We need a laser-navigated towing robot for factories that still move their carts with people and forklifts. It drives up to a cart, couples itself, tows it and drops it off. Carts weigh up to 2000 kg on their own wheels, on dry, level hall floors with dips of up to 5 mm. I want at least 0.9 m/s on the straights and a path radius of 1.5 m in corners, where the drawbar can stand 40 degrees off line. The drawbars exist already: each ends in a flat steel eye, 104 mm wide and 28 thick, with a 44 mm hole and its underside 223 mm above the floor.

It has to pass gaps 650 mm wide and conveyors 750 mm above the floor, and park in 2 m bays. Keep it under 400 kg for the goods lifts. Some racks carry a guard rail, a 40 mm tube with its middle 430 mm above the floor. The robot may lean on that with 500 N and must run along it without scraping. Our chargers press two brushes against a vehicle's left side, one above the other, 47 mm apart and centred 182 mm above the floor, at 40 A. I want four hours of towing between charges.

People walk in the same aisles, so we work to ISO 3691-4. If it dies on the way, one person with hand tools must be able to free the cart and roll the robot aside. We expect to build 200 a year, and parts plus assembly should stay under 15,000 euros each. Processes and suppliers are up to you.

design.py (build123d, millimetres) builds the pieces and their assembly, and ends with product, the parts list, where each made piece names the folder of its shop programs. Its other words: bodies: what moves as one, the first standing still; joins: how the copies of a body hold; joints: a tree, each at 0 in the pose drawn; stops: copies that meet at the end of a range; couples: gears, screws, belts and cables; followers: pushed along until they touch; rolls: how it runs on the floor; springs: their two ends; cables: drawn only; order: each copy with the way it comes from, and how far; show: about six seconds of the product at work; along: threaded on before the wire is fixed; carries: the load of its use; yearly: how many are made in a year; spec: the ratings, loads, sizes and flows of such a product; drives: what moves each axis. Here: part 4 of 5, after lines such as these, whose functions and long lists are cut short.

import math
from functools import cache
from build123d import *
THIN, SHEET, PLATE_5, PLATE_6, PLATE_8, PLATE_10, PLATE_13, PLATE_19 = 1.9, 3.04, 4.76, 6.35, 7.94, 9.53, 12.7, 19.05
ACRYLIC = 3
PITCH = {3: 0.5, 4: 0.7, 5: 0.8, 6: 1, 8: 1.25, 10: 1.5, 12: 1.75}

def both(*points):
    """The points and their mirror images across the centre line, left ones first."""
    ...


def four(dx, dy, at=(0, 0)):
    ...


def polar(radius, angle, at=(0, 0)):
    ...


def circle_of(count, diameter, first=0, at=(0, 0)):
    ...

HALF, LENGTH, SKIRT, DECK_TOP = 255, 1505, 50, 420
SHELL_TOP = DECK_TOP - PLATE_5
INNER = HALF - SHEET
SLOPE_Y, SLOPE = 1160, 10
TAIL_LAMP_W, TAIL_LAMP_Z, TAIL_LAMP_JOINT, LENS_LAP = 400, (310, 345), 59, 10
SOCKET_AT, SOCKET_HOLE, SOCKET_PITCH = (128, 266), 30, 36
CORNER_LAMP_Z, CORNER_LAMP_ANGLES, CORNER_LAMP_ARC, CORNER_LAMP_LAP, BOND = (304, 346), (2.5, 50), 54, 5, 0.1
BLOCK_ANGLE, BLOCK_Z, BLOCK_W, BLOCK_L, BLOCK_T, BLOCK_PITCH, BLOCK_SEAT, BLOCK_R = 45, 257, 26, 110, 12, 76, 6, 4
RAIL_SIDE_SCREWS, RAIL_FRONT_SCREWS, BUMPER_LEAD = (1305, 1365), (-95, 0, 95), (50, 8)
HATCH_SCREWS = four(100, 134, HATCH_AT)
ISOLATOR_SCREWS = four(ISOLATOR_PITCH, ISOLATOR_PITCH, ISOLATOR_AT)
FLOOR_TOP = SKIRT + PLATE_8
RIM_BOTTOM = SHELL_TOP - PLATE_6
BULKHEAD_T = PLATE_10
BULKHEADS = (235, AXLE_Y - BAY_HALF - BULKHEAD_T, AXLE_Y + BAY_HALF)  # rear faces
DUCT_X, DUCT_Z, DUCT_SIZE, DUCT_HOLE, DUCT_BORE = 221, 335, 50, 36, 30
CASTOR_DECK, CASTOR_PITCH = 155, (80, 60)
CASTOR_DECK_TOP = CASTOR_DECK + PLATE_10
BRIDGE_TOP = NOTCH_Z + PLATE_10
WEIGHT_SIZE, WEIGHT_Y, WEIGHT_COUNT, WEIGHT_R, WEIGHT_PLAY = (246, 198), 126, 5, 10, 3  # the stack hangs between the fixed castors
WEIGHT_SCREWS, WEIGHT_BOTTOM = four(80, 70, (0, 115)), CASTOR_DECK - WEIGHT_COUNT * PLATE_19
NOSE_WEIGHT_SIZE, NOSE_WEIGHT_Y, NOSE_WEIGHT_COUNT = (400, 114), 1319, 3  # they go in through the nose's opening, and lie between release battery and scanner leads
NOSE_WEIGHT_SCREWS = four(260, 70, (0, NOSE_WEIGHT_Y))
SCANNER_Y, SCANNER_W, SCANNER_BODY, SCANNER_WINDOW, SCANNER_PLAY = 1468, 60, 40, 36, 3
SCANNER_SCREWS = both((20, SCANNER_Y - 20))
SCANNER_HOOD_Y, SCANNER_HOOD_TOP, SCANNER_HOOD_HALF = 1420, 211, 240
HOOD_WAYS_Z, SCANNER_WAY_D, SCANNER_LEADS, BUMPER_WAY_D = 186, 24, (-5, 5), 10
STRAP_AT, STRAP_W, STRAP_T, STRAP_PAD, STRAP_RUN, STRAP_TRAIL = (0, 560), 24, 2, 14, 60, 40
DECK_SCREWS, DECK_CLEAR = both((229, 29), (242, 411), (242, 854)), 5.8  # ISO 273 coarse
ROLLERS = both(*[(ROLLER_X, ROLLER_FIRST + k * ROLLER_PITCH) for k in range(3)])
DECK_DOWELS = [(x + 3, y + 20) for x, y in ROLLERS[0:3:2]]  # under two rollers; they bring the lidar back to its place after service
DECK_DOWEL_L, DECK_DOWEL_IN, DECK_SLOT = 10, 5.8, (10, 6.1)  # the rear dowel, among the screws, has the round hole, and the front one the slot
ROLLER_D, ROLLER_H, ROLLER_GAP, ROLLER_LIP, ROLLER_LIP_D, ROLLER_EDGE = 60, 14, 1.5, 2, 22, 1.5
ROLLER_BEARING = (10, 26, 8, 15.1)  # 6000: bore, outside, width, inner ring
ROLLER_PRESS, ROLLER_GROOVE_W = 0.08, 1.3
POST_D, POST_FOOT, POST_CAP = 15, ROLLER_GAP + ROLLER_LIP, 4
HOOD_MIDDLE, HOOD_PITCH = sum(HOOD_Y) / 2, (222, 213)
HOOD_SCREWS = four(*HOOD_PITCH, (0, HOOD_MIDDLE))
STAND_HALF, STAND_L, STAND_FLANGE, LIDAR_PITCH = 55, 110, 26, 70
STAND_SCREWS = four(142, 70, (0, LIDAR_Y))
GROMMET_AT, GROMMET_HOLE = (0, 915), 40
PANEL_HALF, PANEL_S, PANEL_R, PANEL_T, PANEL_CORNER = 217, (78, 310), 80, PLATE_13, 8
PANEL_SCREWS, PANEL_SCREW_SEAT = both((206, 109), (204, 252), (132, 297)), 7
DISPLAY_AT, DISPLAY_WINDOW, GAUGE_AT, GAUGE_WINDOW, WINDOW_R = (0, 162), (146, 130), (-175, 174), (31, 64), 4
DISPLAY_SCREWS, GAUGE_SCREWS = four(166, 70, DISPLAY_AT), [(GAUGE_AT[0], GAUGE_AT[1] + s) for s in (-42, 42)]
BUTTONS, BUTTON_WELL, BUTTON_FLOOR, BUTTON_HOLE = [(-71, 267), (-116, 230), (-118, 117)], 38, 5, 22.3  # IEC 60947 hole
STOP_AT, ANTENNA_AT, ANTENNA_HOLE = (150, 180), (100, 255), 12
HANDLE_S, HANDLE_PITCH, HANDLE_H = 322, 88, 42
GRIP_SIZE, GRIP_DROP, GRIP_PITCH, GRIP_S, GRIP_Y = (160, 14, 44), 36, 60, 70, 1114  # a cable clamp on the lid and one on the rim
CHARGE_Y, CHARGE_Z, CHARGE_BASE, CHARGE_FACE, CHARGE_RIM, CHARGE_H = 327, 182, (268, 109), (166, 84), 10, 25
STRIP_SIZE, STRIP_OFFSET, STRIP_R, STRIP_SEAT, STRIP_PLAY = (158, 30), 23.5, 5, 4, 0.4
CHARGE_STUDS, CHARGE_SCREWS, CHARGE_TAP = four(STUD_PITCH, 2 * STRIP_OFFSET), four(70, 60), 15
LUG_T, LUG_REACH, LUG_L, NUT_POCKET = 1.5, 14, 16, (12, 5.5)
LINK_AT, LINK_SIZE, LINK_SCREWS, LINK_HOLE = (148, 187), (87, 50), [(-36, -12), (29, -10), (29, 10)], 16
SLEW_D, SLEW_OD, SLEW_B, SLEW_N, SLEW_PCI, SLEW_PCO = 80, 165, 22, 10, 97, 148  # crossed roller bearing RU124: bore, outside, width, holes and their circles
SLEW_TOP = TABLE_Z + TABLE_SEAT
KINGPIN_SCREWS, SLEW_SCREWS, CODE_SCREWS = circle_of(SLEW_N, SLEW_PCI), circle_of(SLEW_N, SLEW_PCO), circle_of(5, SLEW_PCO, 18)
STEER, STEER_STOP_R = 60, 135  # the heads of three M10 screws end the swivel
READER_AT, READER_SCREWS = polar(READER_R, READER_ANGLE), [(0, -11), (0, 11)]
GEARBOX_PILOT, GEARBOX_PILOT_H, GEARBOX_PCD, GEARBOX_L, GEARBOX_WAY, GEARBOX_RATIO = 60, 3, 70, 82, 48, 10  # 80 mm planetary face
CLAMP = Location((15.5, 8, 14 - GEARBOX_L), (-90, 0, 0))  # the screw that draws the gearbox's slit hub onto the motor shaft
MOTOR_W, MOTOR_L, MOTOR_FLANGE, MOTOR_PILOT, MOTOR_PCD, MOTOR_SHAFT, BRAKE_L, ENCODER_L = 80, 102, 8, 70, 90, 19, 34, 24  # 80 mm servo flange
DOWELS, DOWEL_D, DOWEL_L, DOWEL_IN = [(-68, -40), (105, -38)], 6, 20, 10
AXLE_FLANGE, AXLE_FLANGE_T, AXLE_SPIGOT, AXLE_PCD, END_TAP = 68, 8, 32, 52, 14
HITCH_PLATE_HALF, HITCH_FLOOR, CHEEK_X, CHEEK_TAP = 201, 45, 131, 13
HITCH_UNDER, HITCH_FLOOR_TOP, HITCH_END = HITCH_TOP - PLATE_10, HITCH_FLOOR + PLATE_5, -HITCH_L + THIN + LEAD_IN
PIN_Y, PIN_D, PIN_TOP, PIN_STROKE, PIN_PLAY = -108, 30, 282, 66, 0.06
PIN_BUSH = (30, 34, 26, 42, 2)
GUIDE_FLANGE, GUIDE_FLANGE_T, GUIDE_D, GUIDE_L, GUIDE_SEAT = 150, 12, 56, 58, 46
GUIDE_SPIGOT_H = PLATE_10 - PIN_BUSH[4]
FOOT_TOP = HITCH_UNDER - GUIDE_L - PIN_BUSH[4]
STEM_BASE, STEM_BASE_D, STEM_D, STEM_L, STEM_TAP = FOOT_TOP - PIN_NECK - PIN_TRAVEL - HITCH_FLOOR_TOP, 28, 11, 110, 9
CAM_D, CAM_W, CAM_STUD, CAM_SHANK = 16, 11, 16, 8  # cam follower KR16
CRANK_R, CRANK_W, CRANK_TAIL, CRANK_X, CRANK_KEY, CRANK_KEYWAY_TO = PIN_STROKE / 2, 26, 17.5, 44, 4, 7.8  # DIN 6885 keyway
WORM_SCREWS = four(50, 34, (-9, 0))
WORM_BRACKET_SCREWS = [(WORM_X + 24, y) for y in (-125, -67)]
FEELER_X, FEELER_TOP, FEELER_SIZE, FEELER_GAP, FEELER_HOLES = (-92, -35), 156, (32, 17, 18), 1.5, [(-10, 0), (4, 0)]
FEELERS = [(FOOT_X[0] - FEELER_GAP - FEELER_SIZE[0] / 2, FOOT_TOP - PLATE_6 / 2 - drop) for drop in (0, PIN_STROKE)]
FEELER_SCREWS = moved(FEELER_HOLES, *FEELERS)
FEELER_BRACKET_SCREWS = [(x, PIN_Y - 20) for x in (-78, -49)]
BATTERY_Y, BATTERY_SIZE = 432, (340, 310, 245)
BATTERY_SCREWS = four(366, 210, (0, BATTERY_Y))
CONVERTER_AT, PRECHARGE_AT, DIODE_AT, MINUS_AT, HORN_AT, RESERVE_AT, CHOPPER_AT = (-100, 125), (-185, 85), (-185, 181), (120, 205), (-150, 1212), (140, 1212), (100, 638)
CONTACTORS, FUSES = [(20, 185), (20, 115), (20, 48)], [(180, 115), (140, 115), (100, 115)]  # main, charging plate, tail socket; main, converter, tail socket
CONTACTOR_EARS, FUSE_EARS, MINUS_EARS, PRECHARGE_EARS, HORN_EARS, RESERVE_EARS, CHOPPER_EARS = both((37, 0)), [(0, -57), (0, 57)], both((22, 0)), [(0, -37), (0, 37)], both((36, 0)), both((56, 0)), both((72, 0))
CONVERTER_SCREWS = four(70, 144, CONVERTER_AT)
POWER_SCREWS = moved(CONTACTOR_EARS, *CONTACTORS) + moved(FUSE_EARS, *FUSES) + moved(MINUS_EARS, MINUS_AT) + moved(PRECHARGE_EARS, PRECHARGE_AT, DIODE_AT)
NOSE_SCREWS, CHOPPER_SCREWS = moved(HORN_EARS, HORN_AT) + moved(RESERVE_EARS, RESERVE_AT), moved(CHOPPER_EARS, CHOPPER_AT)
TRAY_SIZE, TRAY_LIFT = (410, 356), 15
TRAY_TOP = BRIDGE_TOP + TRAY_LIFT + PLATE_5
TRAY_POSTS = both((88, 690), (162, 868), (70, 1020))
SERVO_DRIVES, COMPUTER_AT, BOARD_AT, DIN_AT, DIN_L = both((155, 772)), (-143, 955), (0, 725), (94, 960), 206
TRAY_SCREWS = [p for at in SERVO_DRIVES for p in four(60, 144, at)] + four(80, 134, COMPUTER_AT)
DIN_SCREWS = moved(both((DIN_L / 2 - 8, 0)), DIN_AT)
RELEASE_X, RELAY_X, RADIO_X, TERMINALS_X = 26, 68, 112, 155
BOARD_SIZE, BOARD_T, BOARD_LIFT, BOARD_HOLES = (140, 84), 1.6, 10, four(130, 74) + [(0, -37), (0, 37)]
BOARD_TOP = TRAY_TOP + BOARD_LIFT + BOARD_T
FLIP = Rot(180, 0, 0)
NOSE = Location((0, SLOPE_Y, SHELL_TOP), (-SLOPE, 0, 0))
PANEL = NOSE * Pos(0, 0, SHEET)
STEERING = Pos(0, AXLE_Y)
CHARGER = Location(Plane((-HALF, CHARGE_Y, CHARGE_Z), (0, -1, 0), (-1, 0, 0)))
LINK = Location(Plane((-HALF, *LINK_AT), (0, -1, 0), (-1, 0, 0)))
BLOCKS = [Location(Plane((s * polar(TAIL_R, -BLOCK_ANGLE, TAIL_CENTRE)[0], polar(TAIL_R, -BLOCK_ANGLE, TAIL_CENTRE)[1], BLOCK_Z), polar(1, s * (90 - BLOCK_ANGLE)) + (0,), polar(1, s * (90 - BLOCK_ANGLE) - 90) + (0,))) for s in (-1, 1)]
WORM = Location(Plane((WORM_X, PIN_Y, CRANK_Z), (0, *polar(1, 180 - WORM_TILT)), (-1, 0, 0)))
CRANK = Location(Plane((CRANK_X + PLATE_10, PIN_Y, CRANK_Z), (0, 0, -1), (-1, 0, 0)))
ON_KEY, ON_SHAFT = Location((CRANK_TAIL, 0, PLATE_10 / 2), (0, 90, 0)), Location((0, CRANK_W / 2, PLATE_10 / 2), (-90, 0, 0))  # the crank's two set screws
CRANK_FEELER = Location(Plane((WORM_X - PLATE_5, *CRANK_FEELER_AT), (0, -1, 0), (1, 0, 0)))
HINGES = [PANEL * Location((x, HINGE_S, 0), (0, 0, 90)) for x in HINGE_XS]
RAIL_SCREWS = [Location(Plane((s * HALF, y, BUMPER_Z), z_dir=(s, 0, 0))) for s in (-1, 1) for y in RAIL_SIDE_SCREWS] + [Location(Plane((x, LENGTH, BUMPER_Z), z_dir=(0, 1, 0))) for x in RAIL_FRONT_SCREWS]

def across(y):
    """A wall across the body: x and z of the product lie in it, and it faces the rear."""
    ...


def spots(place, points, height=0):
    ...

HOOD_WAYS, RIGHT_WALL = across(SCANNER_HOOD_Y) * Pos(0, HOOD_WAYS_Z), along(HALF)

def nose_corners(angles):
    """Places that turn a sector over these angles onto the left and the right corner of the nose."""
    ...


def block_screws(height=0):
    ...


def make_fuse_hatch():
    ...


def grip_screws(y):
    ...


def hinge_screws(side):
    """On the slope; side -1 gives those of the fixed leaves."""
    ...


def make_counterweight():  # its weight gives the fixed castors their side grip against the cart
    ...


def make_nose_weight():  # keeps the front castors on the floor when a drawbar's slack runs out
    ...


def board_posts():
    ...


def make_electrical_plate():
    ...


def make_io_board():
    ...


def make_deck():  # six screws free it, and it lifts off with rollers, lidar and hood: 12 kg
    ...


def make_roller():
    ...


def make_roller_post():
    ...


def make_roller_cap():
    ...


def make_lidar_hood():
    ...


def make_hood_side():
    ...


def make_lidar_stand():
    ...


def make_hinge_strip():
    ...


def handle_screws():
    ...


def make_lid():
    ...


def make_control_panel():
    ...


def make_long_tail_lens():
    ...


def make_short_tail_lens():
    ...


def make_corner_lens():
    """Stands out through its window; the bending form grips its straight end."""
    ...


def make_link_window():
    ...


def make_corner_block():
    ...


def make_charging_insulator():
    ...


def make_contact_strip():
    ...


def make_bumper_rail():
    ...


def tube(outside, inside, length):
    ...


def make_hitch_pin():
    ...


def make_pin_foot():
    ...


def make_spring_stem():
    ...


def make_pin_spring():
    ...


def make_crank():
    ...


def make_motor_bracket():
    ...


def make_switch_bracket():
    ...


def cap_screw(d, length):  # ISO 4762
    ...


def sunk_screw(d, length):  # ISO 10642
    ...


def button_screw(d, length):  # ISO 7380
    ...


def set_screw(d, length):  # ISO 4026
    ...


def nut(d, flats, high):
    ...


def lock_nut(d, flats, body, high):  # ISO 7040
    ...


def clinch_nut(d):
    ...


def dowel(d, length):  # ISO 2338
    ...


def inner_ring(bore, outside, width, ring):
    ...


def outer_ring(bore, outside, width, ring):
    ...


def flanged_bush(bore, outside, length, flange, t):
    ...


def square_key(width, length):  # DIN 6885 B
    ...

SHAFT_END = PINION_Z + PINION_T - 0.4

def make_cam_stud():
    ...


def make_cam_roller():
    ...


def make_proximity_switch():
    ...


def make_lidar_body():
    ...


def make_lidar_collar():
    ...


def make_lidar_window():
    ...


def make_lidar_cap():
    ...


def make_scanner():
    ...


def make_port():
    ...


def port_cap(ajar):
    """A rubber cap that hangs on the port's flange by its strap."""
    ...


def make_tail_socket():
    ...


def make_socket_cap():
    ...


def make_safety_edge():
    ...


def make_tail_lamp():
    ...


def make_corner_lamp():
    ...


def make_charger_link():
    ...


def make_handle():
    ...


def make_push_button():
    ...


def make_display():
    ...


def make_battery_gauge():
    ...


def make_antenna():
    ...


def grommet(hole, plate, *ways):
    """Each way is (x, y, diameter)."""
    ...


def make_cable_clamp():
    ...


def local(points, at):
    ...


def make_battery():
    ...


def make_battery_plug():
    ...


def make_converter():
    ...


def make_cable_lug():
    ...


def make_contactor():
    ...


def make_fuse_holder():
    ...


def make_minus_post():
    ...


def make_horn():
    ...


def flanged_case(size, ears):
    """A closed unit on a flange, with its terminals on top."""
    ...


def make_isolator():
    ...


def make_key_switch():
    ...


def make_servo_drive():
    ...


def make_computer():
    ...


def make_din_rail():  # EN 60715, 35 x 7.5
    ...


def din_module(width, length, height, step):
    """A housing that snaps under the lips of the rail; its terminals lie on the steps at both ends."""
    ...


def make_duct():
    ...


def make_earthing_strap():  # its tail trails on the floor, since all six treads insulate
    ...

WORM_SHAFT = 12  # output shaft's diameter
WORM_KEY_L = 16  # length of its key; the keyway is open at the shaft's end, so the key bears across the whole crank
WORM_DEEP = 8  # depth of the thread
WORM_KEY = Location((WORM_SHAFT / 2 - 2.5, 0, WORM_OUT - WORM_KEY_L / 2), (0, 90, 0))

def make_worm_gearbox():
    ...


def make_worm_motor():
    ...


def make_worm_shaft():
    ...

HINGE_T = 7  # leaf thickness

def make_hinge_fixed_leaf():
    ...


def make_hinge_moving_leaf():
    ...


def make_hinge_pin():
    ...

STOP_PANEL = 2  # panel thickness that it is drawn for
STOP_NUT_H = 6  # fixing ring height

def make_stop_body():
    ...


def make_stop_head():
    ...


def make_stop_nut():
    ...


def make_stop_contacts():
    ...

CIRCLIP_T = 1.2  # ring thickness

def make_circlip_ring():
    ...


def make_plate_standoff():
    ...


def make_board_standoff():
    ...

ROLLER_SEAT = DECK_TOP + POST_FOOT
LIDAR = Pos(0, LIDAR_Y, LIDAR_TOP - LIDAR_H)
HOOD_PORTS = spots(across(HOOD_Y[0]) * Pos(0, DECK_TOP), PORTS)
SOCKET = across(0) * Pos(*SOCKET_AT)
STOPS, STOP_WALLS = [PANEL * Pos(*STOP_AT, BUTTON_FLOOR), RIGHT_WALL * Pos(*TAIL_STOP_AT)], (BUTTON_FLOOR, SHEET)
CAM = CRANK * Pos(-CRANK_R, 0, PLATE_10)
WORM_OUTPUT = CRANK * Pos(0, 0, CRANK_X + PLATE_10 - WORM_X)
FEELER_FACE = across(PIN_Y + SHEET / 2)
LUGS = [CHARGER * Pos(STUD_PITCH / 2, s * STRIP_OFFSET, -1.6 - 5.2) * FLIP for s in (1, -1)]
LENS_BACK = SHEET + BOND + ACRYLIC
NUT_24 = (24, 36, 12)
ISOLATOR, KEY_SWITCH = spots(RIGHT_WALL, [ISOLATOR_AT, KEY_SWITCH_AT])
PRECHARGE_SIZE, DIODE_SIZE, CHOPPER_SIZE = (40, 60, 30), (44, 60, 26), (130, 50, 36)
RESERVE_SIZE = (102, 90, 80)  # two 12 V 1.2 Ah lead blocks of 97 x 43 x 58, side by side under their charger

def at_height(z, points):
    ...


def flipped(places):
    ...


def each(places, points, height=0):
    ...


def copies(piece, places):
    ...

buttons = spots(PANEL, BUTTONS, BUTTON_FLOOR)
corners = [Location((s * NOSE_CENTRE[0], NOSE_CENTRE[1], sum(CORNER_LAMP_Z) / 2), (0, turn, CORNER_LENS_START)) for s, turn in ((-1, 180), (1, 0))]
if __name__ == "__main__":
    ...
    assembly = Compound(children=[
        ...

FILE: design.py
        *copies(flanged_bush(*PIN_BUSH), [Pos(0, PIN_Y, HITCH_UNDER + GUIDE_SPIGOT_H), Pos(0, PIN_Y, HITCH_UNDER - GUIDE_L) * FLIP]),  # Pin bush
        Pos(0, PIN_Y, FOOT_TOP) * make_hitch_pin(),  # Hitch pin-1
        Pos(0, PIN_Y, FOOT_TOP - PLATE_6) * make_pin_foot(),  # Pin foot-1
        Pos(0, PIN_Y, FOOT_TOP - PLATE_6 - NUT_24[2]) * nut(*NUT_24),  # Pin nut-1
        Pos(0, PIN_Y, HITCH_FLOOR_TOP) * make_spring_stem(),  # Spring stem-1
        Pos(0, PIN_Y, HITCH_FLOOR) * FLIP * sunk_screw(5, 12),  # Stem screw-1
        Pos(0, PIN_Y, HITCH_FLOOR_TOP + STEM_BASE) * make_pin_spring(),  # Pin spring-1
        Pos() * make_motor_bracket(),  # Motor bracket-1
        Pos() * make_switch_bracket(),  # Switch bracket-1
        *copies(sunk_screw(5, 10), flipped(at_height(HITCH_FLOOR, WORM_BRACKET_SCREWS + FEELER_BRACKET_SCREWS))),  # Bracket screw
        *copies(clinch_nut(5), at_height(HITCH_FLOOR_TOP + SHEET, FEELER_BRACKET_SCREWS)),  # Bracket nut
        WORM * make_worm_gearbox(),  # Hitch gearbox-1
        WORM * make_worm_motor(),  # Hitch motor-1
        WORM_OUTPUT * make_worm_shaft(),  # Hitch motor shaft-1
        WORM_OUTPUT * WORM_KEY * square_key(CRANK_KEY, WORM_KEY_L),  # Crank key-1
        *copies(button_screw(5, 12), spots(WORM, WORM_SCREWS, PLATE_5)),  # Hitch motor screw
        CRANK * make_crank(),  # Crank-1
        CRANK * ON_KEY * set_screw(5, 10),  # Crank set screw-1
        CRANK * ON_SHAFT * Pos(0, 0, WORM_SHAFT / 2 + 8 - CRANK_W / 2) * set_screw(5, 8),  # Shaft set screw-1
        CAM * make_cam_stud(),  # Cam stud-1
        CAM * Pos(0, 0, 0.7) * make_cam_roller(),  # Cam roller-1
        CRANK * Pos(-CRANK_R, 0) * FLIP * nut(6, 10, 5.2),  # Cam nut-1
        *copies(make_proximity_switch(), spots(FEELER_FACE, FEELERS) + [CRANK_FEELER]),  # Proximity switch
        *copies(cap_screw(3, 20), flipped(spots(FEELER_FACE, FEELER_SCREWS, -FEELER_SIZE[1]) + spots(CRANK_FEELER, FEELER_HOLES, -FEELER_SIZE[1]))),  # Switch screw
        CHARGER * make_charging_insulator(),  # Charging insulator-1
        *copies(cap_screw(5, 16), flipped(spots(CHARGER, CHARGE_SCREWS, -SHEET))),  # Insulator screw
        *copies(make_contact_strip(), spots(CHARGER, [(0, -STRIP_OFFSET), (0, STRIP_OFFSET)], CHARGE_H - STRIP_SEAT)),  # Contact strip
        *copies(sunk_screw(6, 40), spots(CHARGER, CHARGE_STUDS, CHARGE_H - STRIP_SEAT + PLATE_5)),  # Contact screw
        *copies(nut(6, 10, 5.2), flipped(spots(CHARGER, CHARGE_STUDS, CHARGE_H - STRIP_SEAT))),  # Strip nut
        *copies(tube(12, 6.4, 1.6), flipped(spots(CHARGER, CHARGE_STUDS))),  # Contact washer
        *copies(nut(6, 10, 5.2), flipped(spots(CHARGER, CHARGE_STUDS, -1.6))),  # Contact nut
        *copies(make_cable_lug(), LUGS),  # Cable lug
        *copies(nut(6, 10, 5.2), each(LUGS, [(0, 0)], LUG_T)),  # Lug nut
        LINK * make_link_window(),  # Link window-1
        LINK * Pos(*LINK_SCREWS[0], ACRYLIC) * button_screw(3, 6),  # Window screw-1
        *copies(button_screw(3, 6), spots(LINK, LINK_SCREWS[1:], ACRYLIC)),  # Rear window screw
        LINK * Pos(0, 0, -SHEET) * make_charger_link(),  # Charger link-1
        *copies(make_corner_block(), BLOCKS),  # Corner block
        *copies(cap_screw(5, 16), block_screws(BLOCK_SEAT)),  # Block screw
        *copies(lock_nut(5, 8, 4.7, 6.2), flipped(block_screws(-SHEET - 0.2))),  # Block nut
        across(LENS_BACK) * make_long_tail_lens(),  # Long tail lens-1
        across(LENS_BACK) * make_short_tail_lens(),  # Short tail lens-1
        across(LENS_BACK) * Pos(0, sum(TAIL_LAMP_Z) / 2) * make_tail_lamp(),  # Tail lamp-1
        *copies(make_corner_lens(), corners),  # Corner lens
        *copies(make_corner_lamp(), nose_corners((0, CORNER_LAMP_ARC))),  # Corner lamp
        SOCKET * make_tail_socket(),  # Tail socket-1
        SOCKET * make_socket_cap(),  # Socket cap-1
        *copies(button_screw(3, 6), spots(SOCKET, four(SOCKET_PITCH, SOCKET_PITCH), 3)),  # Socket screw
        Pos() * make_bumper_rail(),  # Bumper rail-1
        *copies(sunk_screw(3, 6), each(RAIL_SCREWS, [(0, 0)], SHEET)),  # Rail screw
        Pos() * make_safety_edge(),  # Safety edge-1
        HOOD_WAYS * Pos(BUMPER_LEAD[0], 0) * grommet(BUMPER_WAY_D, SHEET, (0, 0, 4)),  # Bumper grommet-1
        HOOD_WAYS * grommet(SCANNER_WAY_D, SHEET, *[(x, 0, 6) for x in SCANNER_LEADS]),  # Scanner grommet-1
        Pos(0, SCANNER_Y, SCANNER_HOOD_TOP - SHEET) * make_scanner(),  # Obstacle scanner-1
        *copies(cap_screw(5, 10), at_height(SCANNER_HOOD_TOP, SCANNER_SCREWS)),  # Scanner screw
        *copies(make_counterweight(), [Pos(0, 0, CASTOR_DECK - (k + 1) * PLATE_19) for k in range(WEIGHT_COUNT)]),  # Counterweight
        *copies(cap_screw(10, 110), flipped(at_height(WEIGHT_BOTTOM, WEIGHT_SCREWS))),  # Counterweight screw
        *copies(make_nose_weight(), [Pos(0, 0, CASTOR_DECK_TOP + k * PLATE_19) for k in range(NOSE_WEIGHT_COUNT)]),  # Nose weight
        *copies(cap_screw(8, 65), at_height(CASTOR_DECK_TOP + NOSE_WEIGHT_COUNT * PLATE_19, NOSE_WEIGHT_SCREWS)),  # Nose weight screw
        Pos(*STRAP_AT, SKIRT) * make_earthing_strap(),  # Earthing strap-1
        Pos(*STRAP_AT, SKIRT - STRAP_T) * FLIP * cap_screw(6, 8),  # Strap screw-1
        *copies(make_duct(), at_height(DUCT_Z, both((INNER - DUCT_SIZE / 2, (BULKHEADS[0] + BULKHEAD_T + BULKHEADS[1]) / 2)))),  # Cable duct
        Pos(0, BATTERY_Y, FLOOR_TOP) * make_battery(),  # Battery-1
        Pos(60, BATTERY_Y - 100, FLOOR_TOP + BATTERY_SIZE[2] + 6) * make_battery_plug(),  # Battery plug-1
        *copies(cap_screw(8, 12), at_height(FLOOR_TOP + 4, BATTERY_SCREWS)),  # Battery screw
        Pos(*CONVERTER_AT, CASTOR_DECK_TOP) * make_converter(),  # Converter-1
        *copies(cap_screw(5, 10), at_height(CASTOR_DECK_TOP + 2, CONVERTER_SCREWS)),  # Converter screw
        *copies(make_contactor(), at_height(CASTOR_DECK_TOP, CONTACTORS)),  # Contactor
        Pos(*FUSES[0], CASTOR_DECK_TOP) * make_fuse_holder(),  # Main fuse-1
        Pos(*FUSES[1], CASTOR_DECK_TOP) * make_fuse_holder(),  # Converter fuse-1
        Pos(*FUSES[2], CASTOR_DECK_TOP) * make_fuse_holder(),  # Socket fuse-1
        Pos(*PRECHARGE_AT, CASTOR_DECK_TOP) * flanged_case(PRECHARGE_SIZE, PRECHARGE_EARS),  # Precharge unit-1
        Pos(*DIODE_AT, CASTOR_DECK_TOP) * flanged_case(DIODE_SIZE, PRECHARGE_EARS),  # Charge diode-1
        Pos(*RESERVE_AT, CASTOR_DECK_TOP) * flanged_case(RESERVE_SIZE, RESERVE_EARS),  # Release battery-1
        Pos(*CHOPPER_AT, BRIDGE_TOP) * flanged_case(CHOPPER_SIZE, CHOPPER_EARS),  # Brake chopper-1
        ISOLATOR * make_isolator(),  # Battery isolator-1
        *copies(button_screw(4, 8), spots(RIGHT_WALL, ISOLATOR_SCREWS, 4)),  # Isolator screw
        RIGHT_WALL * make_fuse_hatch(),  # Fuse hatch-1
        *copies(button_screw(4, 6), spots(RIGHT_WALL, HATCH_SCREWS, THIN)),  # Hatch screw
        KEY_SWITCH * make_key_switch(),  # Brake release switch-1
        KEY_SWITCH * Pos(0, 0, -SHEET) * FLIP * nut(22, 26, 4),  # Release switch nut-1
        Pos(*MINUS_AT, CASTOR_DECK_TOP) * make_minus_post(),  # Minus post-1
        Pos(*HORN_AT, CASTOR_DECK_TOP) * make_horn(),  # Horn-1
        *copies(cap_screw(5, 12), at_height(CASTOR_DECK_TOP + 4, POWER_SCREWS + NOSE_SCREWS) + at_height(BRIDGE_TOP + 4, CHOPPER_SCREWS)),  # Unit screw
        *copies(make_plate_standoff(), at_height(BRIDGE_TOP, TRAY_POSTS)),  # Plate standoff
        Pos(0, 0, TRAY_TOP - PLATE_5) * make_electrical_plate(),  # Electrical plate-1
        *copies(cap_screw(6, 12), at_height(TRAY_TOP, TRAY_POSTS)),  # Plate screw
        *copies(make_servo_drive(), at_height(TRAY_TOP, SERVO_DRIVES)),  # Servo drive
        Pos(*COMPUTER_AT, TRAY_TOP) * make_computer(),  # Navigation computer-1
        Pos(*DIN_AT, TRAY_TOP) * make_din_rail(),  # DIN rail-1
        *copies(cap_screw(4, 8), at_height(TRAY_TOP + 3, TRAY_SCREWS)),  # Electrics screw
        *copies(cap_screw(4, 6), at_height(TRAY_TOP + 1, DIN_SCREWS)),  # DIN rail screw
        Pos(RELEASE_X, DIN_AT[1], TRAY_TOP) * din_module(22.5, 80, 60, 14),  # Release relay-1
        Pos(RELAY_X, DIN_AT[1], TRAY_TOP) * din_module(45, 96, 90, 34),  # Safety relay-1
        Pos(RADIO_X, DIN_AT[1], TRAY_TOP) * din_module(30, 90, 80, 24),  # Radio-1
        Pos(TERMINALS_X, DIN_AT[1], TRAY_TOP) * din_module(48, 72, 52, 10),  # Terminal block-1
        *copies(make_board_standoff(), at_height(TRAY_TOP, board_posts())),  # Board standoff
        Pos(*BOARD_AT, BOARD_TOP - BOARD_T) * make_io_board(),  # IO board-1
        *copies(cap_screw(3, 6), at_height(BOARD_TOP, board_posts())),  # Board screw
        *copies(make_cable_clamp(), [Pos(0, GRIP_Y, RIM_BOTTOM), NOSE * Pos(0, GRIP_S)]),  # Cable clamp
        *copies(sunk_screw(4, 12), at_height(SHELL_TOP, grip_screws(GRIP_Y)) + spots(PANEL, grip_screws(GRIP_S))),  # Cable clamp screw
        Pos(0, 0, SHELL_TOP) * make_deck(),  # Deck-1
        *copies(sunk_screw(5, 12), at_height(DECK_TOP, DECK_SCREWS)),  # Deck screw
        *copies(clinch_nut(6), flipped(at_height(SHELL_TOP, ROLLERS))),  # Roller nut
        *copies(clinch_nut(5), flipped(at_height(SHELL_TOP, HOOD_SCREWS + STAND_SCREWS))),  # Deck nut
        *copies(dowel(DOWEL_D, DECK_DOWEL_L), at_height(SHELL_TOP - DECK_DOWEL_IN, DECK_DOWELS)),  # Deck dowel
        Pos(*GROMMET_AT, DECK_TOP) * grommet(GROMMET_HOLE, PLATE_5, (0, 0, GROMMET_HOLE - 8)),  # Grommet-1
        *copies(make_roller_post(), at_height(DECK_TOP, ROLLERS)),  # Roller post
        *copies(make_roller(), at_height(DECK_TOP + ROLLER_GAP, ROLLERS)),  # Roller
        *copies(inner_ring(*ROLLER_BEARING), at_height(ROLLER_SEAT, ROLLERS)),  # Roller bearing inner ring
        *copies(outer_ring(*ROLLER_BEARING), at_height(ROLLER_SEAT, ROLLERS)),  # Roller bearing outer ring
        *copies(make_circlip_ring(), at_height(ROLLER_SEAT + ROLLER_BEARING[2] + ROLLER_GROOVE_W - CIRCLIP_T, ROLLERS)),  # Roller circlip
        *copies(make_roller_cap(), at_height(ROLLER_SEAT + ROLLER_BEARING[2], ROLLERS)),  # Roller cap
        *copies(sunk_screw(6, 25), at_height(ROLLER_SEAT + ROLLER_BEARING[2] + POST_CAP, ROLLERS)),  # Roller screw
        Pos(0, 0, DECK_TOP) * make_lidar_stand(),  # Lidar stand-1
        LIDAR * make_lidar_body(),  # Lidar body-1
        LIDAR * make_lidar_collar(),  # Lidar collar-1
        LIDAR * make_lidar_window(),  # Lidar window-1
        LIDAR * make_lidar_cap(),  # Lidar cap-1
        *copies(cap_screw(5, 10), flipped(spots(LIDAR, four(LIDAR_PITCH, LIDAR_PITCH), -THIN))),  # Lidar screw
        *copies(cap_screw(5, 10), at_height(DECK_TOP + THIN, STAND_SCREWS)),  # Stand screw
        Pos(0, 0, DECK_TOP) * make_lidar_hood(),  # Lidar hood-1
        *copies(make_hood_side(), [Location((0, HOOD_MIDDLE, DECK_TOP), (0, 0, turn)) for turn in (180, 0)]),  # Hood side
        *copies(cap_screw(5, 10), at_height(DECK_TOP + THIN, HOOD_SCREWS)),  # Hood screw
        *copies(make_port(), HOOD_PORTS),  # Service port
        HOOD_PORTS[0] * port_cap(70),  # Open port cap-1
        HOOD_PORTS[1] * port_cap(0),  # Shut port cap-1
        *copies(nut(24, 30, 5), flipped(each(HOOD_PORTS, [(0, 0)], -THIN))),  # Port nut
        NOSE * make_hinge_strip(),  # Hinge strip-1
        NOSE * make_lid(),  # Lid-1
        *copies(make_hinge_fixed_leaf(), HINGES),  # Fixed leaf
        *copies(make_hinge_moving_leaf(), HINGES),  # Moving leaf
        *copies(make_hinge_pin(), HINGES),  # Hinge pin
        *copies(sunk_screw(6, 20), spots(PANEL, hinge_screws(-1), HINGE_T + 0.32)),  # Fixed leaf screw
        *copies(sunk_screw(6, 16), spots(PANEL, hinge_screws(1), HINGE_T + 0.32)),  # Moving leaf screw
        PANEL * Pos(0, HANDLE_S) * make_handle(),  # Handle-1
        *copies(sunk_screw(4, 10), flipped(spots(NOSE, handle_screws()))),  # Handle screw
        PANEL * make_control_panel(),  # Control panel-1
        *copies(cap_screw(4, 12), spots(PANEL, PANEL_SCREWS, PANEL_SCREW_SEAT)),  # Panel screw
        *copies(clinch_nut(4), flipped(spots(NOSE, PANEL_SCREWS))),  # Panel nut
        PANEL * Pos(*DISPLAY_AT) * make_display(),  # Display-1
        PANEL * Pos(*GAUGE_AT) * make_battery_gauge(),  # Battery gauge-1
        *copies(cap_screw(3, 8), flipped(spots(PANEL, DISPLAY_SCREWS + GAUGE_SCREWS, -2))),  # Display screw
        buttons[0] * make_push_button(),  # Start button-1
        buttons[1] * make_push_button(),  # Power button-1
        buttons[2] * make_push_button(),  # Reset button-1
        *copies(nut(22, 26, 4), flipped(spots(PANEL, BUTTONS))),  # Button nut
        *copies(make_stop_body(), STOPS),  # Emergency stop body
        *copies(make_stop_head(), STOPS),  # Emergency stop head
        *copies(make_stop_nut(), [at * Pos(0, 0, STOP_PANEL - wall) for at, wall in zip(STOPS, STOP_WALLS)]),  # Emergency stop nut
        *copies(make_stop_contacts(), STOPS),  # Emergency stop contacts
        PANEL * Pos(*ANTENNA_AT, PANEL_T) * make_antenna(),  # Antenna-1
        PANEL * Pos(*ANTENNA_AT) * FLIP * nut(12, 17, 4),  # Antenna nut-1
    ])


# ---- Product
def names(piece, count=1, batch=0):
    """The copies of a piece; of several batches of that count, the one given."""
    return [f"{piece}-{batch * count + k + 1}" for k in range(count)]


def one(*kinds, batch=0):
    return [f"{piece}-{batch + 1}" for piece in kinds]


def point(place, *at):
    return [round(v, 3) for v in (place * Pos(*at)).position]


def made(material, finish, *kinds):
    return {name: {"folder": name.lower().replace(" ", "_"), "material": material, "finish": finish} for name in kinds}


def standard(size, *kinds, finish=None):
    return {name: {"bought": size} | ({"finish": finish} if finish else {}) for name in kinds}


def unit(sold_as, material, finish, grams, threads=None):
    return {"bought": sold_as, "material": material, "finish": finish, "grams": grams} | ({"threads": threads} if threads else {})


def thread(d, start, end, points=((0, 0),), male=False, pitch=None):
    return [{"male": male, "d": d, "pitch": pitch or PITCH[d], "from": [x, y, start], "to": [x, y, end]} for x, y in points]


S235, DC01, STAINLESS, ALUMINIUM, GEAR_STEEL = "mild steel S235", "steel DC01", "stainless steel 303", "aluminium 6061-T6", "case-hardening steel 16MnCr5"
WHITE, FRAME_GREY, RED_LENS, BLACK = "#eceef1 paint", "#3a3d42 paint", "#a8162c plastic", "blackened steel"
SERVO = "servo motor 48 V 750 W, 2.39 N m, 3000 rpm, 80 mm flange, with 4 N m spring brake and 1000 line encoder"
GEARBOX = "planetary gearbox 80 mm, 10:1, 40 N m, keyed 20 mm shaft"
CASTOR = "swivel castor, top plate 100 x 85, 125 x 37 polyurethane, 200 kg"
DRIVE_WHEEL = "polyurethane drive wheel 200 x 50, iron centre, six bolts, 800 kg"
FIXED_CASTOR = "fixed castor, top plate 100 x 85, 125 x 37 polyurethane, 200 kg"
SLEW_BEARING = "bolted crossed roller bearing 80 x 165 x 22, static 50.9 kN"
WORM_MOTOR_NAME = "worm gear motor 24 V 10 rpm, 12 N m, self-locking, 64 x 46, keyed shaft 12 mm"
NAVIGATION_LIDAR = "navigation lidar, 360 degrees, 24 V 10 W, Ethernet, two field outputs"
TORQUE_HINGE = "torque hinge 60 x 60, left, 5 N m, for M6"
EMERGENCY_STOP = "emergency stop button 22 mm, 40 mm head, twist release, 2 NC"
BATTERY = "LiFePO4 battery 51.2 V 80 Ah with management board, thermistor and disconnect plug"
PORT, TAIL_SOCKET, BUTTON, ANTENNA = "panel data socket M24, IP67, with rubber cap", "flange socket 46 mm, 50 A, with two pilot contacts and screw cap", "flush push button 22 mm, lit 24 V, 3 A", "Wi-Fi puck antenna, M12 stud"
CAM_FOLLOWER = "cam follower KR16, 16 x 11, M6 stud 16 long"
RELEASE_SWITCH = "key switch 22 mm, 24 V 3 A, two contacts"

pieces = {
    **made(S235, FRAME_GREY, "Floor", "Nose floor", "Bulkhead", "Battery bulkhead", "Tail plate", "Rear castor deck", "Front castor deck", "Scanner hood", "Bridge", "Counterweight", "Hitch weight", "Nose weight", "Sole plate"),
    **made(S235, WHITE, "Shell", "Side wall", "Rim", "Nose plate", "Hinge strip", "Hitch back", "Hitch top", "Hitch cheek", "Hitch bottom"),
    **made(DC01, WHITE, "Lidar hood", "Hood side", "Hitch cover", "Fuse hatch"),
    **made(DC01, FRAME_GREY, "Lidar stand"),
    **made(S235, "zinc steel", "Turntable", "Hub cap", "Jack lug", "Encoder plate", "Pin foot", "Crank", "Motor bracket", "Switch bracket", "Electrical plate"),
    **made("steel C45", BLACK, "Hub", "Pin guide", "Kingpin"),
    **made("steel C45", "chrome", "Guide rod"),
    **made("alloy steel 42CrMo4", BLACK, "Axle"),
    **made("alloy steel 42CrMo4", "chrome", "Hitch pin"),
    **made(GEAR_STEEL, "steel", "Wheel gear", "Pinion"),
    **made(STAINLESS, "stainless steel", "Roller post", "Roller cap", "End washer", "Bearing spacer", "Ring spacer", "Spring stem"),
    **made("spring steel", BLACK, "Wheel spring", "Pin spring"),
    **made(ALUMINIUM, "black anodised aluminium", "Carrier", "Gear cover"),
    **made("acetal (POM)", "#eceef1 plastic", "Control panel"),
    **made("aluminium 5052-H32", WHITE, "Lid", "Deck"),
    **made("aluminium 5052-H32", "aluminium", "Bumper rail"),
    **made("copper", "#6b4430 copper", "Contact strip"),
    **made("PA6", "#e9e8e2 plastic", "Roller"),
    **made("PA6", "#0b7040 plastic", "Charging insulator"),
    **made("PA6", "#d2a610 plastic", "Corner block"),

    **made("acrylic", RED_LENS, "Long tail lens", "Short tail lens", "Corner lens"),
    **made("acrylic", "#cdc4b4 plastic", "Link window"),
    **made("rubber NBR", "black rubber", "Droop pad"),
    **made("FR4", "green", "IO board"),
    **standard("ISO4762 M3x6", "Board screw"), **standard("ISO4762 M3x8", "Display screw"), **standard("ISO4762 M3x10", "Steering encoder screw"), **standard("ISO4762 M3x20", "Switch screw"),
    **standard("ISO4762 M4x6", "DIN rail screw"), **standard("ISO4762 M4x8", "Electrics screw"), **standard("ISO4762 M4x12", "Panel screw", "Encoder plate screw", finish="stainless steel"),
    **standard("ISO4762 M5x10", "Stand screw", "Hood screw", finish="stainless steel"), **standard("ISO4762 M5x10", "Converter screw", "Lidar screw", "Scanner screw"),
    **standard("ISO4762 M5x12", "Unit screw"), **standard("ISO4762 M5x16", "Insulator screw"), **standard("ISO4762 M5x16", "Block screw", finish=BLACK), **standard("ISO4762 M5x20", "Clamp screw"),
    **standard("ISO4762 M5x25", "Slew screw"), **standard("ISO4762 M5x35", "Kingpin locating screw"), **standard("ISO4762 M5x45", "Kingpin screw"),
    **standard("ISO4762 M6x8", "Strap screw"), **standard("ISO4762 M6x12", "Plate screw"), **standard("ISO4762 M6x16", "Gearbox screw"),
    **standard("ISO4762 M6x20", "Axle screw", "Motor screw", "Jack lug screw"), **standard("ISO4017 M10x90", "Jack screw"), **standard("ISO4035 M10", "Jack nut"), **standard("ISO10642 M8x70", "Hitch weight screw"),
    **standard("ISO4762 M8x12", "Castor screw", "Battery screw", "Hitch cover screw", finish=BLACK), **standard("ISO10642 M8x20", "Guide screw", finish=BLACK), **standard("ISO4762 M8x65", "Nose weight screw"), **standard("ISO4762 M10x110", "Counterweight screw"),
    **standard("ISO4762 M10x12", "Steering stop"), **standard("ISO4017 M10x50", "Sole bolt"), **standard("ISO10642 M12x30", "Rod screw"), **standard("ISO10642 M4x16", "Code ring screw"), **standard("ISO4762 M12x25", "Hitch bolt"),
    **standard("ISO10642 M3x6", "Rail screw"), **standard("ISO10642 M4x10", "Handle screw"), **standard("ISO10642 M4x12", "Cable clamp screw", finish="stainless steel"), **standard("ISO10642 M5x10", "Bracket screw"),
    **standard("ISO10642 M5x12", "Deck screw", "Stem screw", finish="stainless steel"), **standard("ISO10642 M5x16", "Hitch bottom screw"),
    **standard("ISO10642 M6x16", "End screw", "Moving leaf screw", finish="stainless steel"), **standard("ISO10642 M6x20", "Gear cover screw", "Fixed leaf screw", finish="stainless steel"),
    **standard("ISO10642 M6x25", "Gear screw"), **standard("ISO10642 M6x25", "Roller screw", finish="stainless steel"), **standard("ISO10642 M8x30", "Wheel screw", finish=BLACK),
    **standard("ISO10642 M6x40", "Contact screw", finish="nickel"), **standard("ISO4032 M6", "Strip nut", "Contact nut", "Lug nut", finish="nickel"),  # plated brass, for the charging current
    **standard("ISO7380 M3x6", "Socket screw", "Rear window screw", finish="stainless steel"), **standard("ISO7380 M3x6", "Window screw", finish=BLACK), **standard("ISO7380 M5x12", "Hitch motor screw"),
    **standard("ISO7380 M4x6", "Hatch screw", finish="stainless steel"), **standard("ISO7380 M4x8", "Isolator screw", finish="stainless steel"),
    **standard("ISO4026 M5x8", "Shaft set screw"), **standard("ISO4026 M5x10", "Crank set screw"), **standard("ISO2338 6x10", "Deck dowel"), **standard("ISO2338 6x20", "Cover dowel"),
    **standard("CLINCH M4", "Panel nut"), **standard("CLINCH M5", "Bracket nut", "Deck nut"), **standard("CLINCH M6", "Hinge nut", "Roller nut"), **standard("ISO7040 M5", "Block nut"),
    **standard("ISO7089 M6", "Contact washer"), "Spring washer": unit("large or penny washer ISO7093 M20, 60 x 4, zinc steel", "mild steel", "zinc steel", 77),
    **standard("ISO4035 M24x1.5", "Pin nut"), **standard("ISO4032 M6", "Cam nut"),
    **standard("BEARING 6205", "Wheel bearing inner ring", "Wheel bearing outer ring"),
    **standard("BEARING 6000", "Roller bearing inner ring", "Roller bearing outer ring"),
    "Castor plate": unit(CASTOR, "zinc steel", "zinc steel", 304), "Castor fork": unit(CASTOR, "zinc steel", "zinc steel", 430), "Castor wheel": unit(CASTOR, "polyurethane", "#b8442c plastic", 358),
    "Fixed castor bracket": unit(FIXED_CASTOR, "zinc steel", "zinc steel", 400), "Fixed castor wheel": unit(FIXED_CASTOR, "polyurethane", "#b8442c plastic", 450),
    "Rod bush": unit("flanged composite bush 20 x 23 x 21.5, flange 30", "mild steel strip with sintered bronze and PTFE lining", "tin-plated steel", 19.6),
    "Slew bearing outer ring": unit(SLEW_BEARING, "bearing steel 100Cr6", "steel", 1479),
    "Slew bearing inner ring": unit(SLEW_BEARING, "bearing steel 100Cr6", "steel", 1121, thread(5, 0, SLEW_B, KINGPIN_SCREWS)),
    "Steering code ring": unit("magnetic code ring 163 x 124 for an absolute encoder", "stainless steel 430", "stainless steel", 620),
    "Steering encoder": unit("absolute magnetic encoder head 24 V 1 W, two channels, 0.3 to 1.3 air gap, IP67", "aluminium", "black anodised aluminium", 42, thread(3, 0, -9, READER_SCREWS)),
    "Pin bush": unit("flanged plain bush 30 x 34 x 26, flange 42, bronze", "sintered bronze", "bronze", 48),
    "Hub seal": unit("rotary shaft seal 80 x 100 x 10, type A, nbr", "rubber", "black rubber", 62),
    "Roller circlip": unit("bore circlip DIN 472 26 x 1.2, groove 27.2 x 1.3", "spring steel", "zinc steel", 1.6),
    "Pinion key": unit("parallel key DIN6885 A 6 x 6 x 20, steel C45", "steel C45", "bright steel", 5.3), "Crank key": unit("square-ended parallel key DIN6885 B 4 x 4 x 16, steel C45", "steel C45", "bright steel", 2),
    "Gearbox case": unit(GEARBOX, "steel", "aluminium", 1500, thread(6, 0, -12, circle_of(4, GEARBOX_PCD, 45)) + thread(6, -GEARBOX_L, 14 - GEARBOX_L, circle_of(4, MOTOR_PCD, 45))),
    "Gearbox output": unit(GEARBOX, "steel", "steel", 520, thread(6, SHAFT_END, SHAFT_END - END_TAP)),
    "Gearbox input": unit(GEARBOX, "steel", "steel", 280, [{"male": False, "d": 5, "pitch": PITCH[5], "from": point(CLAMP, 0, 0, -9), "to": point(CLAMP, 0, 0, -22)}]),
    "Motor stator": unit(SERVO, "aluminium", "black paint", 1900), "Motor rotor": unit(SERVO, "steel", "steel", 850),
    "Motor brake": unit(SERVO, "steel", "dark grey paint", 700), "Motor encoder": unit(SERVO, "PA6", "black plastic", 120),
    "Wheel centre": unit(DRIVE_WHEEL, "cast iron", "#2e3236 paint", 3000), "Wheel tread": unit(DRIVE_WHEEL, "polyurethane", "#c9a227 plastic", 360),
    "Hitch gearbox": unit(WORM_MOTOR_NAME, "zinc alloy", "zinc alloy", 420, thread(5, 0, -WORM_DEEP, WORM_SCREWS)),
    "Hitch motor": unit(WORM_MOTOR_NAME, "nickel steel", "nickel", 260), "Hitch motor shaft": unit(WORM_MOTOR_NAME, "steel", "steel", 56),
    "Cam stud": unit(CAM_FOLLOWER, "bearing steel 100Cr6", "steel", 8, thread(6, -CAM_SHANK, -CAM_STUD, male=True)), "Cam roller": unit(CAM_FOLLOWER, "bearing steel 100Cr6", "steel", 11),
    "Proximity switch": unit("inductive proximity switch, block type, 24 V PNP, 4 mm", "PBT", "#e07818 plastic", 30),
    "Charger link": unit("infrared data link to the charger, 24 V 1 W", "ABS", "black plastic", 30),
    "Tail lamp": unit("LED light bar 24 V 6 W, red", "PC", "white plastic", 120), "Corner lamp": unit("curved LED module 24 V 2 W, red", "PC", "white plastic", 35),
    "Tail socket": unit(TAIL_SOCKET, "zinc alloy", "zinc alloy", 90), "Socket cap": unit(TAIL_SOCKET, "PA6", "black plastic", 20),
    "Safety edge": unit("pressure-sensitive safety edge 40 x 34, two channels", "rubber EPDM", "black rubber", 700),
    "Obstacle scanner": unit("obstacle lidar, 270 degrees, 24 V 3 W, two safety outputs, switched fields, Ethernet", "PC", "black plastic", 220, thread(5, 0, -10, local(SCANNER_SCREWS, (0, SCANNER_Y)))),
    "Earthing strap": unit("conductive rubber earthing strap", "rubber", "black rubber", 8),
    "Cable duct": unit("slotted cable duct 50 x 50, self-adhesive", "PVC", "grey plastic", 200),
    "Battery": unit(BATTERY, "steel", "#27446e paint", 40000), "Battery plug": unit(BATTERY, "PC", "red plastic", 120),
    "Converter": unit("DC-DC converter 48 V to 24 V 350 W, fused", "aluminium", "aluminium", 900),
    "Contactor": unit("DC contactor 100 A, 24 V coil, with mirror contact", "PA6", "black plastic", 430),
    "Precharge unit": unit("precharge relay 24 V with 47 ohm 50 W resistor, for 60 V", "aluminium", "aluminium", 140),
    "Charge diode": unit("ideal diode module 80 V 60 A, 4 W loss", "aluminium", "aluminium", 130),
    "Brake chopper": unit("brake chopper, 60 V threshold, with 3.3 ohm resistor, 100 W, 1.1 kW peak", "aluminium", "aluminium", 480),
    "Battery isolator": unit("battery isolator switch 80 V DC 100 A, lockable", "PA6", "red plastic", 260),
    "Release battery": unit("lead buffer battery 24 V 1.2 Ah with charger and 3 A fuse", "ABS", "dark grey plastic", 1100),
    "Release relay": unit("relay module 24 V, 3 A, five changeover contacts, force-guided", "PA6", "grey plastic", 110),
    "Brake release switch": unit(RELEASE_SWITCH, "PA6", "black plastic", 55, thread(22, 0, -20, male=True, pitch=1)), "Release switch nut": unit(RELEASE_SWITCH, "brass", "nickel", 5, thread(22, 0, 4, pitch=1)),
    "Socket fuse": unit("fuse holder with 40 A 80 V DC strip fuse", "PBT", "#8a2a20 plastic", 128),
    "Main fuse": unit("fuse holder with 63 A 80 V DC strip fuse", "PBT", "#8a2a20 plastic", 130), "Converter fuse": unit("fuse holder with 16 A 80 V DC strip fuse", "PBT", "#8a2a20 plastic", 125),
    "Cable lug": unit("right-angle cable lug 16 mm2 for M6", "copper", "tin", 10),
    "Minus post": unit("insulated terminal post M10, 150 A", "PBT", "black plastic", 70), "Horn": unit("horn 24 V 3 W", "ABS", "black plastic", 90),
    "Plate standoff": unit("male-female hexagon standoff M6 x 15 + 10, 10 across flats, brass", "brass", "brass", 11, thread(6, -1.5, -10, male=True) + thread(6, TRAY_LIFT, TRAY_LIFT - 12)),
    "Board standoff": unit("male-female hexagon standoff M3 x 10 + 6, 5.5 across flats, brass", "brass", "brass", 2.2, thread(3, -0.75, -6, male=True) + thread(3, BOARD_LIFT, BOARD_LIFT - 6)),
    "Servo drive": unit("servo drive 48 V, 20 A rated, 50 A peak, CAN, two-channel safe torque off", "aluminium", "#20242a paint", 550),
    "Navigation computer": unit("fanless navigation computer 24 V 30 W, Ethernet and CAN", "aluminium", "#5a6470 paint", 1100),
    "DIN rail": unit("DIN rail 35 x 7.5", "zinc steel", "zinc steel", 55),
    "Safety relay": unit("configurable two-channel safety relay 24 V, PL e, with speed monitor, instant and delayed 6 A contacts and Ethernet", "PA6", "yellow plastic", 300),
    "Radio": unit("Wi-Fi client 24 V 5 W", "PA6", "#3c6ea0 plastic", 250), "Terminal block": unit("fused distribution terminals 24 V 16 A", "PA6", "grey plastic", 120),
    "Grommet": unit("rubber grommet 40 x 32 for 5 mm plate", "rubber", "black rubber", 9), "Bulkhead grommet": unit("rubber grommet 36 x 30 for 10 mm plate", "rubber", "black rubber", 9),
    "Hitch grommet": unit("rubber grommet sleeve 25 x 21, 25 long", "rubber", "black rubber", 7), "Bumper grommet": unit("rubber grommet 10 x 4 for 3 mm plate", "rubber", "black rubber", 2),
    "Motor grommet": unit("rubber grommet 60 x 52 for 5 mm plate", "rubber", "black rubber", 14), "Scanner grommet": unit("split rubber grommet 24 for two cables, 3 mm plate", "rubber", "black rubber", 5),
    "Cable clamp": unit("strain relief clamp for eight cables, split, M4 inserts", "PA6", "black plastic", 60, thread(4, 0, -12, grip_screws(0))),
    "Lidar body": unit(NAVIGATION_LIDAR, "aluminium", "#1d4f9a paint", 900, thread(5, 0, 10, four(LIDAR_PITCH, LIDAR_PITCH))),
    "Lidar collar": unit(NAVIGATION_LIDAR, "aluminium", "aluminium", 40), "Lidar window": unit(NAVIGATION_LIDAR, "PC", "#14161e plastic", 120), "Lidar cap": unit(NAVIGATION_LIDAR, "aluminium", "#2f9fe0 paint", 60),
    "Service port": unit(PORT, "PA6", "black plastic", 18, thread(24, 0, -22, male=True, pitch=1.5)), "Port nut": unit(PORT, "PA6", "black plastic", 3, thread(24, 0, 5, pitch=1.5)),
    "Open port cap": unit(PORT, "rubber", "black rubber", 7), "Shut port cap": unit(PORT, "rubber", "black rubber", 7),
    "Fixed leaf": unit(TORQUE_HINGE, "zinc die-cast", "chrome", 101), "Moving leaf": unit(TORQUE_HINGE, "zinc die-cast", "chrome", 83), "Hinge pin": unit(TORQUE_HINGE, STAINLESS, "stainless steel", 23),
    "Handle": unit("bow handle, 88 mm centres, M4", "zinc die-cast", "chrome", 110, thread(4, 0, 9, both((HANDLE_PITCH / 2, 0)))),
    "Display": unit("touch display 24 V 8 W, Ethernet", "ABS", "#9aa3b4 plastic", 450), "Battery gauge": unit("battery gauge 24 V, CAN", "ABS", "#1c2c4c plastic", 40),
    **{name: unit(BUTTON, "PA6", colour, 30, thread(22, 0, -20, male=True, pitch=1)) for name, colour in (("Start button", "#3fa89c plastic"), ("Power button", "#dcd8d6 plastic"), ("Reset button", "#f0b030 plastic"))},
    "Button nut": unit(BUTTON, "brass", "nickel", 5, thread(22, 0, 4, pitch=1)),
    "Emergency stop body": unit(EMERGENCY_STOP, "PA6", "black plastic", 14, thread(22, -13, -0.5, male=True, pitch=1.5)), "Emergency stop head": unit(EMERGENCY_STOP, "PA6", "red plastic", 14),
    "Emergency stop nut": unit(EMERGENCY_STOP, "PA6", "grey plastic", 4, thread(22, -STOP_PANEL - STOP_NUT_H, -STOP_PANEL, pitch=1.5)), "Emergency stop contacts": unit(EMERGENCY_STOP, "PA6", "grey plastic", 28),
    "Antenna": unit(ANTENNA, "ASA", "black plastic", 40, thread(12, 0, -PANEL_T - 9, male=True, pitch=1)), "Antenna nut": unit(ANTENNA, "brass", "nickel", 4, thread(12, 0, 4, pitch=1)),
}

SIDES = ("left", "right")
X, Y, Z = [1, 0, 0], [0, 1, 0], [0, 0, 1]
BACK, UNDER, LEFT = [0, -1, 0], [0, 0, -1], [-1, 0, 0]
NORMAL = [0, *polar(1, 90 - SLOPE)]
BEHIND = [-v for v in NORMAL]
WALLS = ["Bulkhead-1", "Battery bulkhead-1", "Bulkhead-2"]
bodies, joints, stops, couples, springs, drives = {"chassis": []}, [], [], [], [], []


def hinge(name, on, at, axis, parts, **more):
    bodies[name] = parts
    joints.append({"name": name, "type": "hinge", "on": on, "moves": name, "at": at, "axis": axis, **more})


def put(parts, way=None, travel=30):
    return {"put": parts, "from": way, "travel": travel} if way else {"put": parts}


def led_in(parts, *moves):
    return {"put": parts, "path": list(moves)}


def group(name, *steps):
    return {"group": name, "steps": list(steps)}


# Screws in tapped holes and clinch nuts are set with medium thread locker. The gear rooms are packed with grease, and their covers lie on liquid gasket.
# MIG fillet welds; the shell's two butt seams and the hood's sides are TIG welded and ground flush
joins = [[a, b, "weld"] for a, b in [
    *[(plate, part) for plate in one("Floor", "Nose floor", "Rear castor deck", "Front castor deck", "Bridge", "Rim", "Nose plate") for part in one("Shell", "Side wall")], ("Shell-1", "Side wall-1"),
    *[(plate, part) for plate in one("Floor", "Rear castor deck") for part in one("Tail plate", "Bulkhead")], ("Floor-1", "Battery bulkhead-1"),
    *[(plate, part) for plate in one("Nose floor", "Front castor deck") for part in ("Bulkhead-2", "Scanner hood-1")],
    *[("Bridge-1", part) for part in WALLS[1:]], *[(wall, part) for wall in WALLS for part in one("Rim", "Shell", "Side wall")],
    ("Hitch back-1", "Hitch top-1"), *[(cheek, part) for cheek in names("Hitch cheek", 2) for part in one("Hitch back", "Hitch top")],
    ("Lidar hood-1", "Hood side-1"), ("Lidar hood-1", "Hood side-2")]]
joins += [[a, b, "glue"] for a, b in [
    *[(part, "Shell-1") for part in one("Long tail lens", "Short tail lens", "Link window", "Charger link", "Cable duct") + names("Corner lamp", 2)], ("Cable duct-2", "Side wall-1"),
    ("Tail lamp-1", "Long tail lens-1"), *zip(names("Corner lamp", 2), names("Corner lens", 2)), ("Safety edge-1", "Bumper rail-1"), *[(pad, "Sole plate-1") for pad in names("Droop pad", 4)]]]
joins += [[part, "DIN rail-1", "snap"] for part in one("Release relay", "Safety relay", "Radio", "Terminal block")]
joins += [[bush, "Pin guide-1", "press"] for bush in names("Pin bush", 2)] + [[pin, "Rim-1", "press"] for pin in names("Deck dowel", 2)]
joins += [[part, plate, "press"] for plate, parts in (("Nose plate-1", names("Hinge nut", 6)), ("Lid-1", names("Hinge nut", 6, 1) + names("Panel nut", 6)),
                                                      ("Switch bracket-1", names("Bracket nut", 2)), ("Deck-1", names("Roller nut", 6) + names("Deck nut", 8))) for part in parts]
# a grommet is folded through its hole, and its lips spring out
joins += [[*one(*pair), "snap"] for pair in (("Grommet", "Deck"), ("Hitch grommet", "Hitch back"), ("Bumper grommet", "Scanner hood"), ("Scanner grommet", "Scanner hood"), ("Motor grommet", "Kingpin"))]
joins += [[part, wall, "snap"] for k, wall in enumerate(WALLS) for part in names("Bulkhead grommet", 2, k)]
# the battery's plug holds by its sprung contacts, and the caps' rubber rings are stretched over the ports
joins += [["Battery plug-1", "Battery-1", "press"], ["Open port cap-1", "Service port-1", "press"], ["Shut port cap-1", "Service port-2", "press"]]
drive_steps, wheel_steps, roller_steps = [], [], []

# The drive unit swivels freely under the kingpin: the difference of its wheels' speeds steers it, and the encoder closes the loop.
# A dead tug is moved with both wheels jacked off the floor: it then rolls and steers on its four castors
hinge("steering", "chassis", point(STEERING, 0, 0, SLEW_TOP), Z,
      one("Turntable", "Sole plate", "Slew bearing outer ring", "Steering code ring", "Steering stop") + names("Slew screw", SLEW_N) + names("Code ring screw", 5)
      + [copy for piece in ("Guide rod", "Rod screw", "Sole bolt", "Droop pad", "Wheel spring") for copy in names(piece, 4)], range=[-STEER, STEER])
stops += [{"joint": "steering", "at": s * STEER, "between": ["Steering stop-1", f"Steering stop-{k}"]} for s, k in ((-1, 2), (1, 3))]
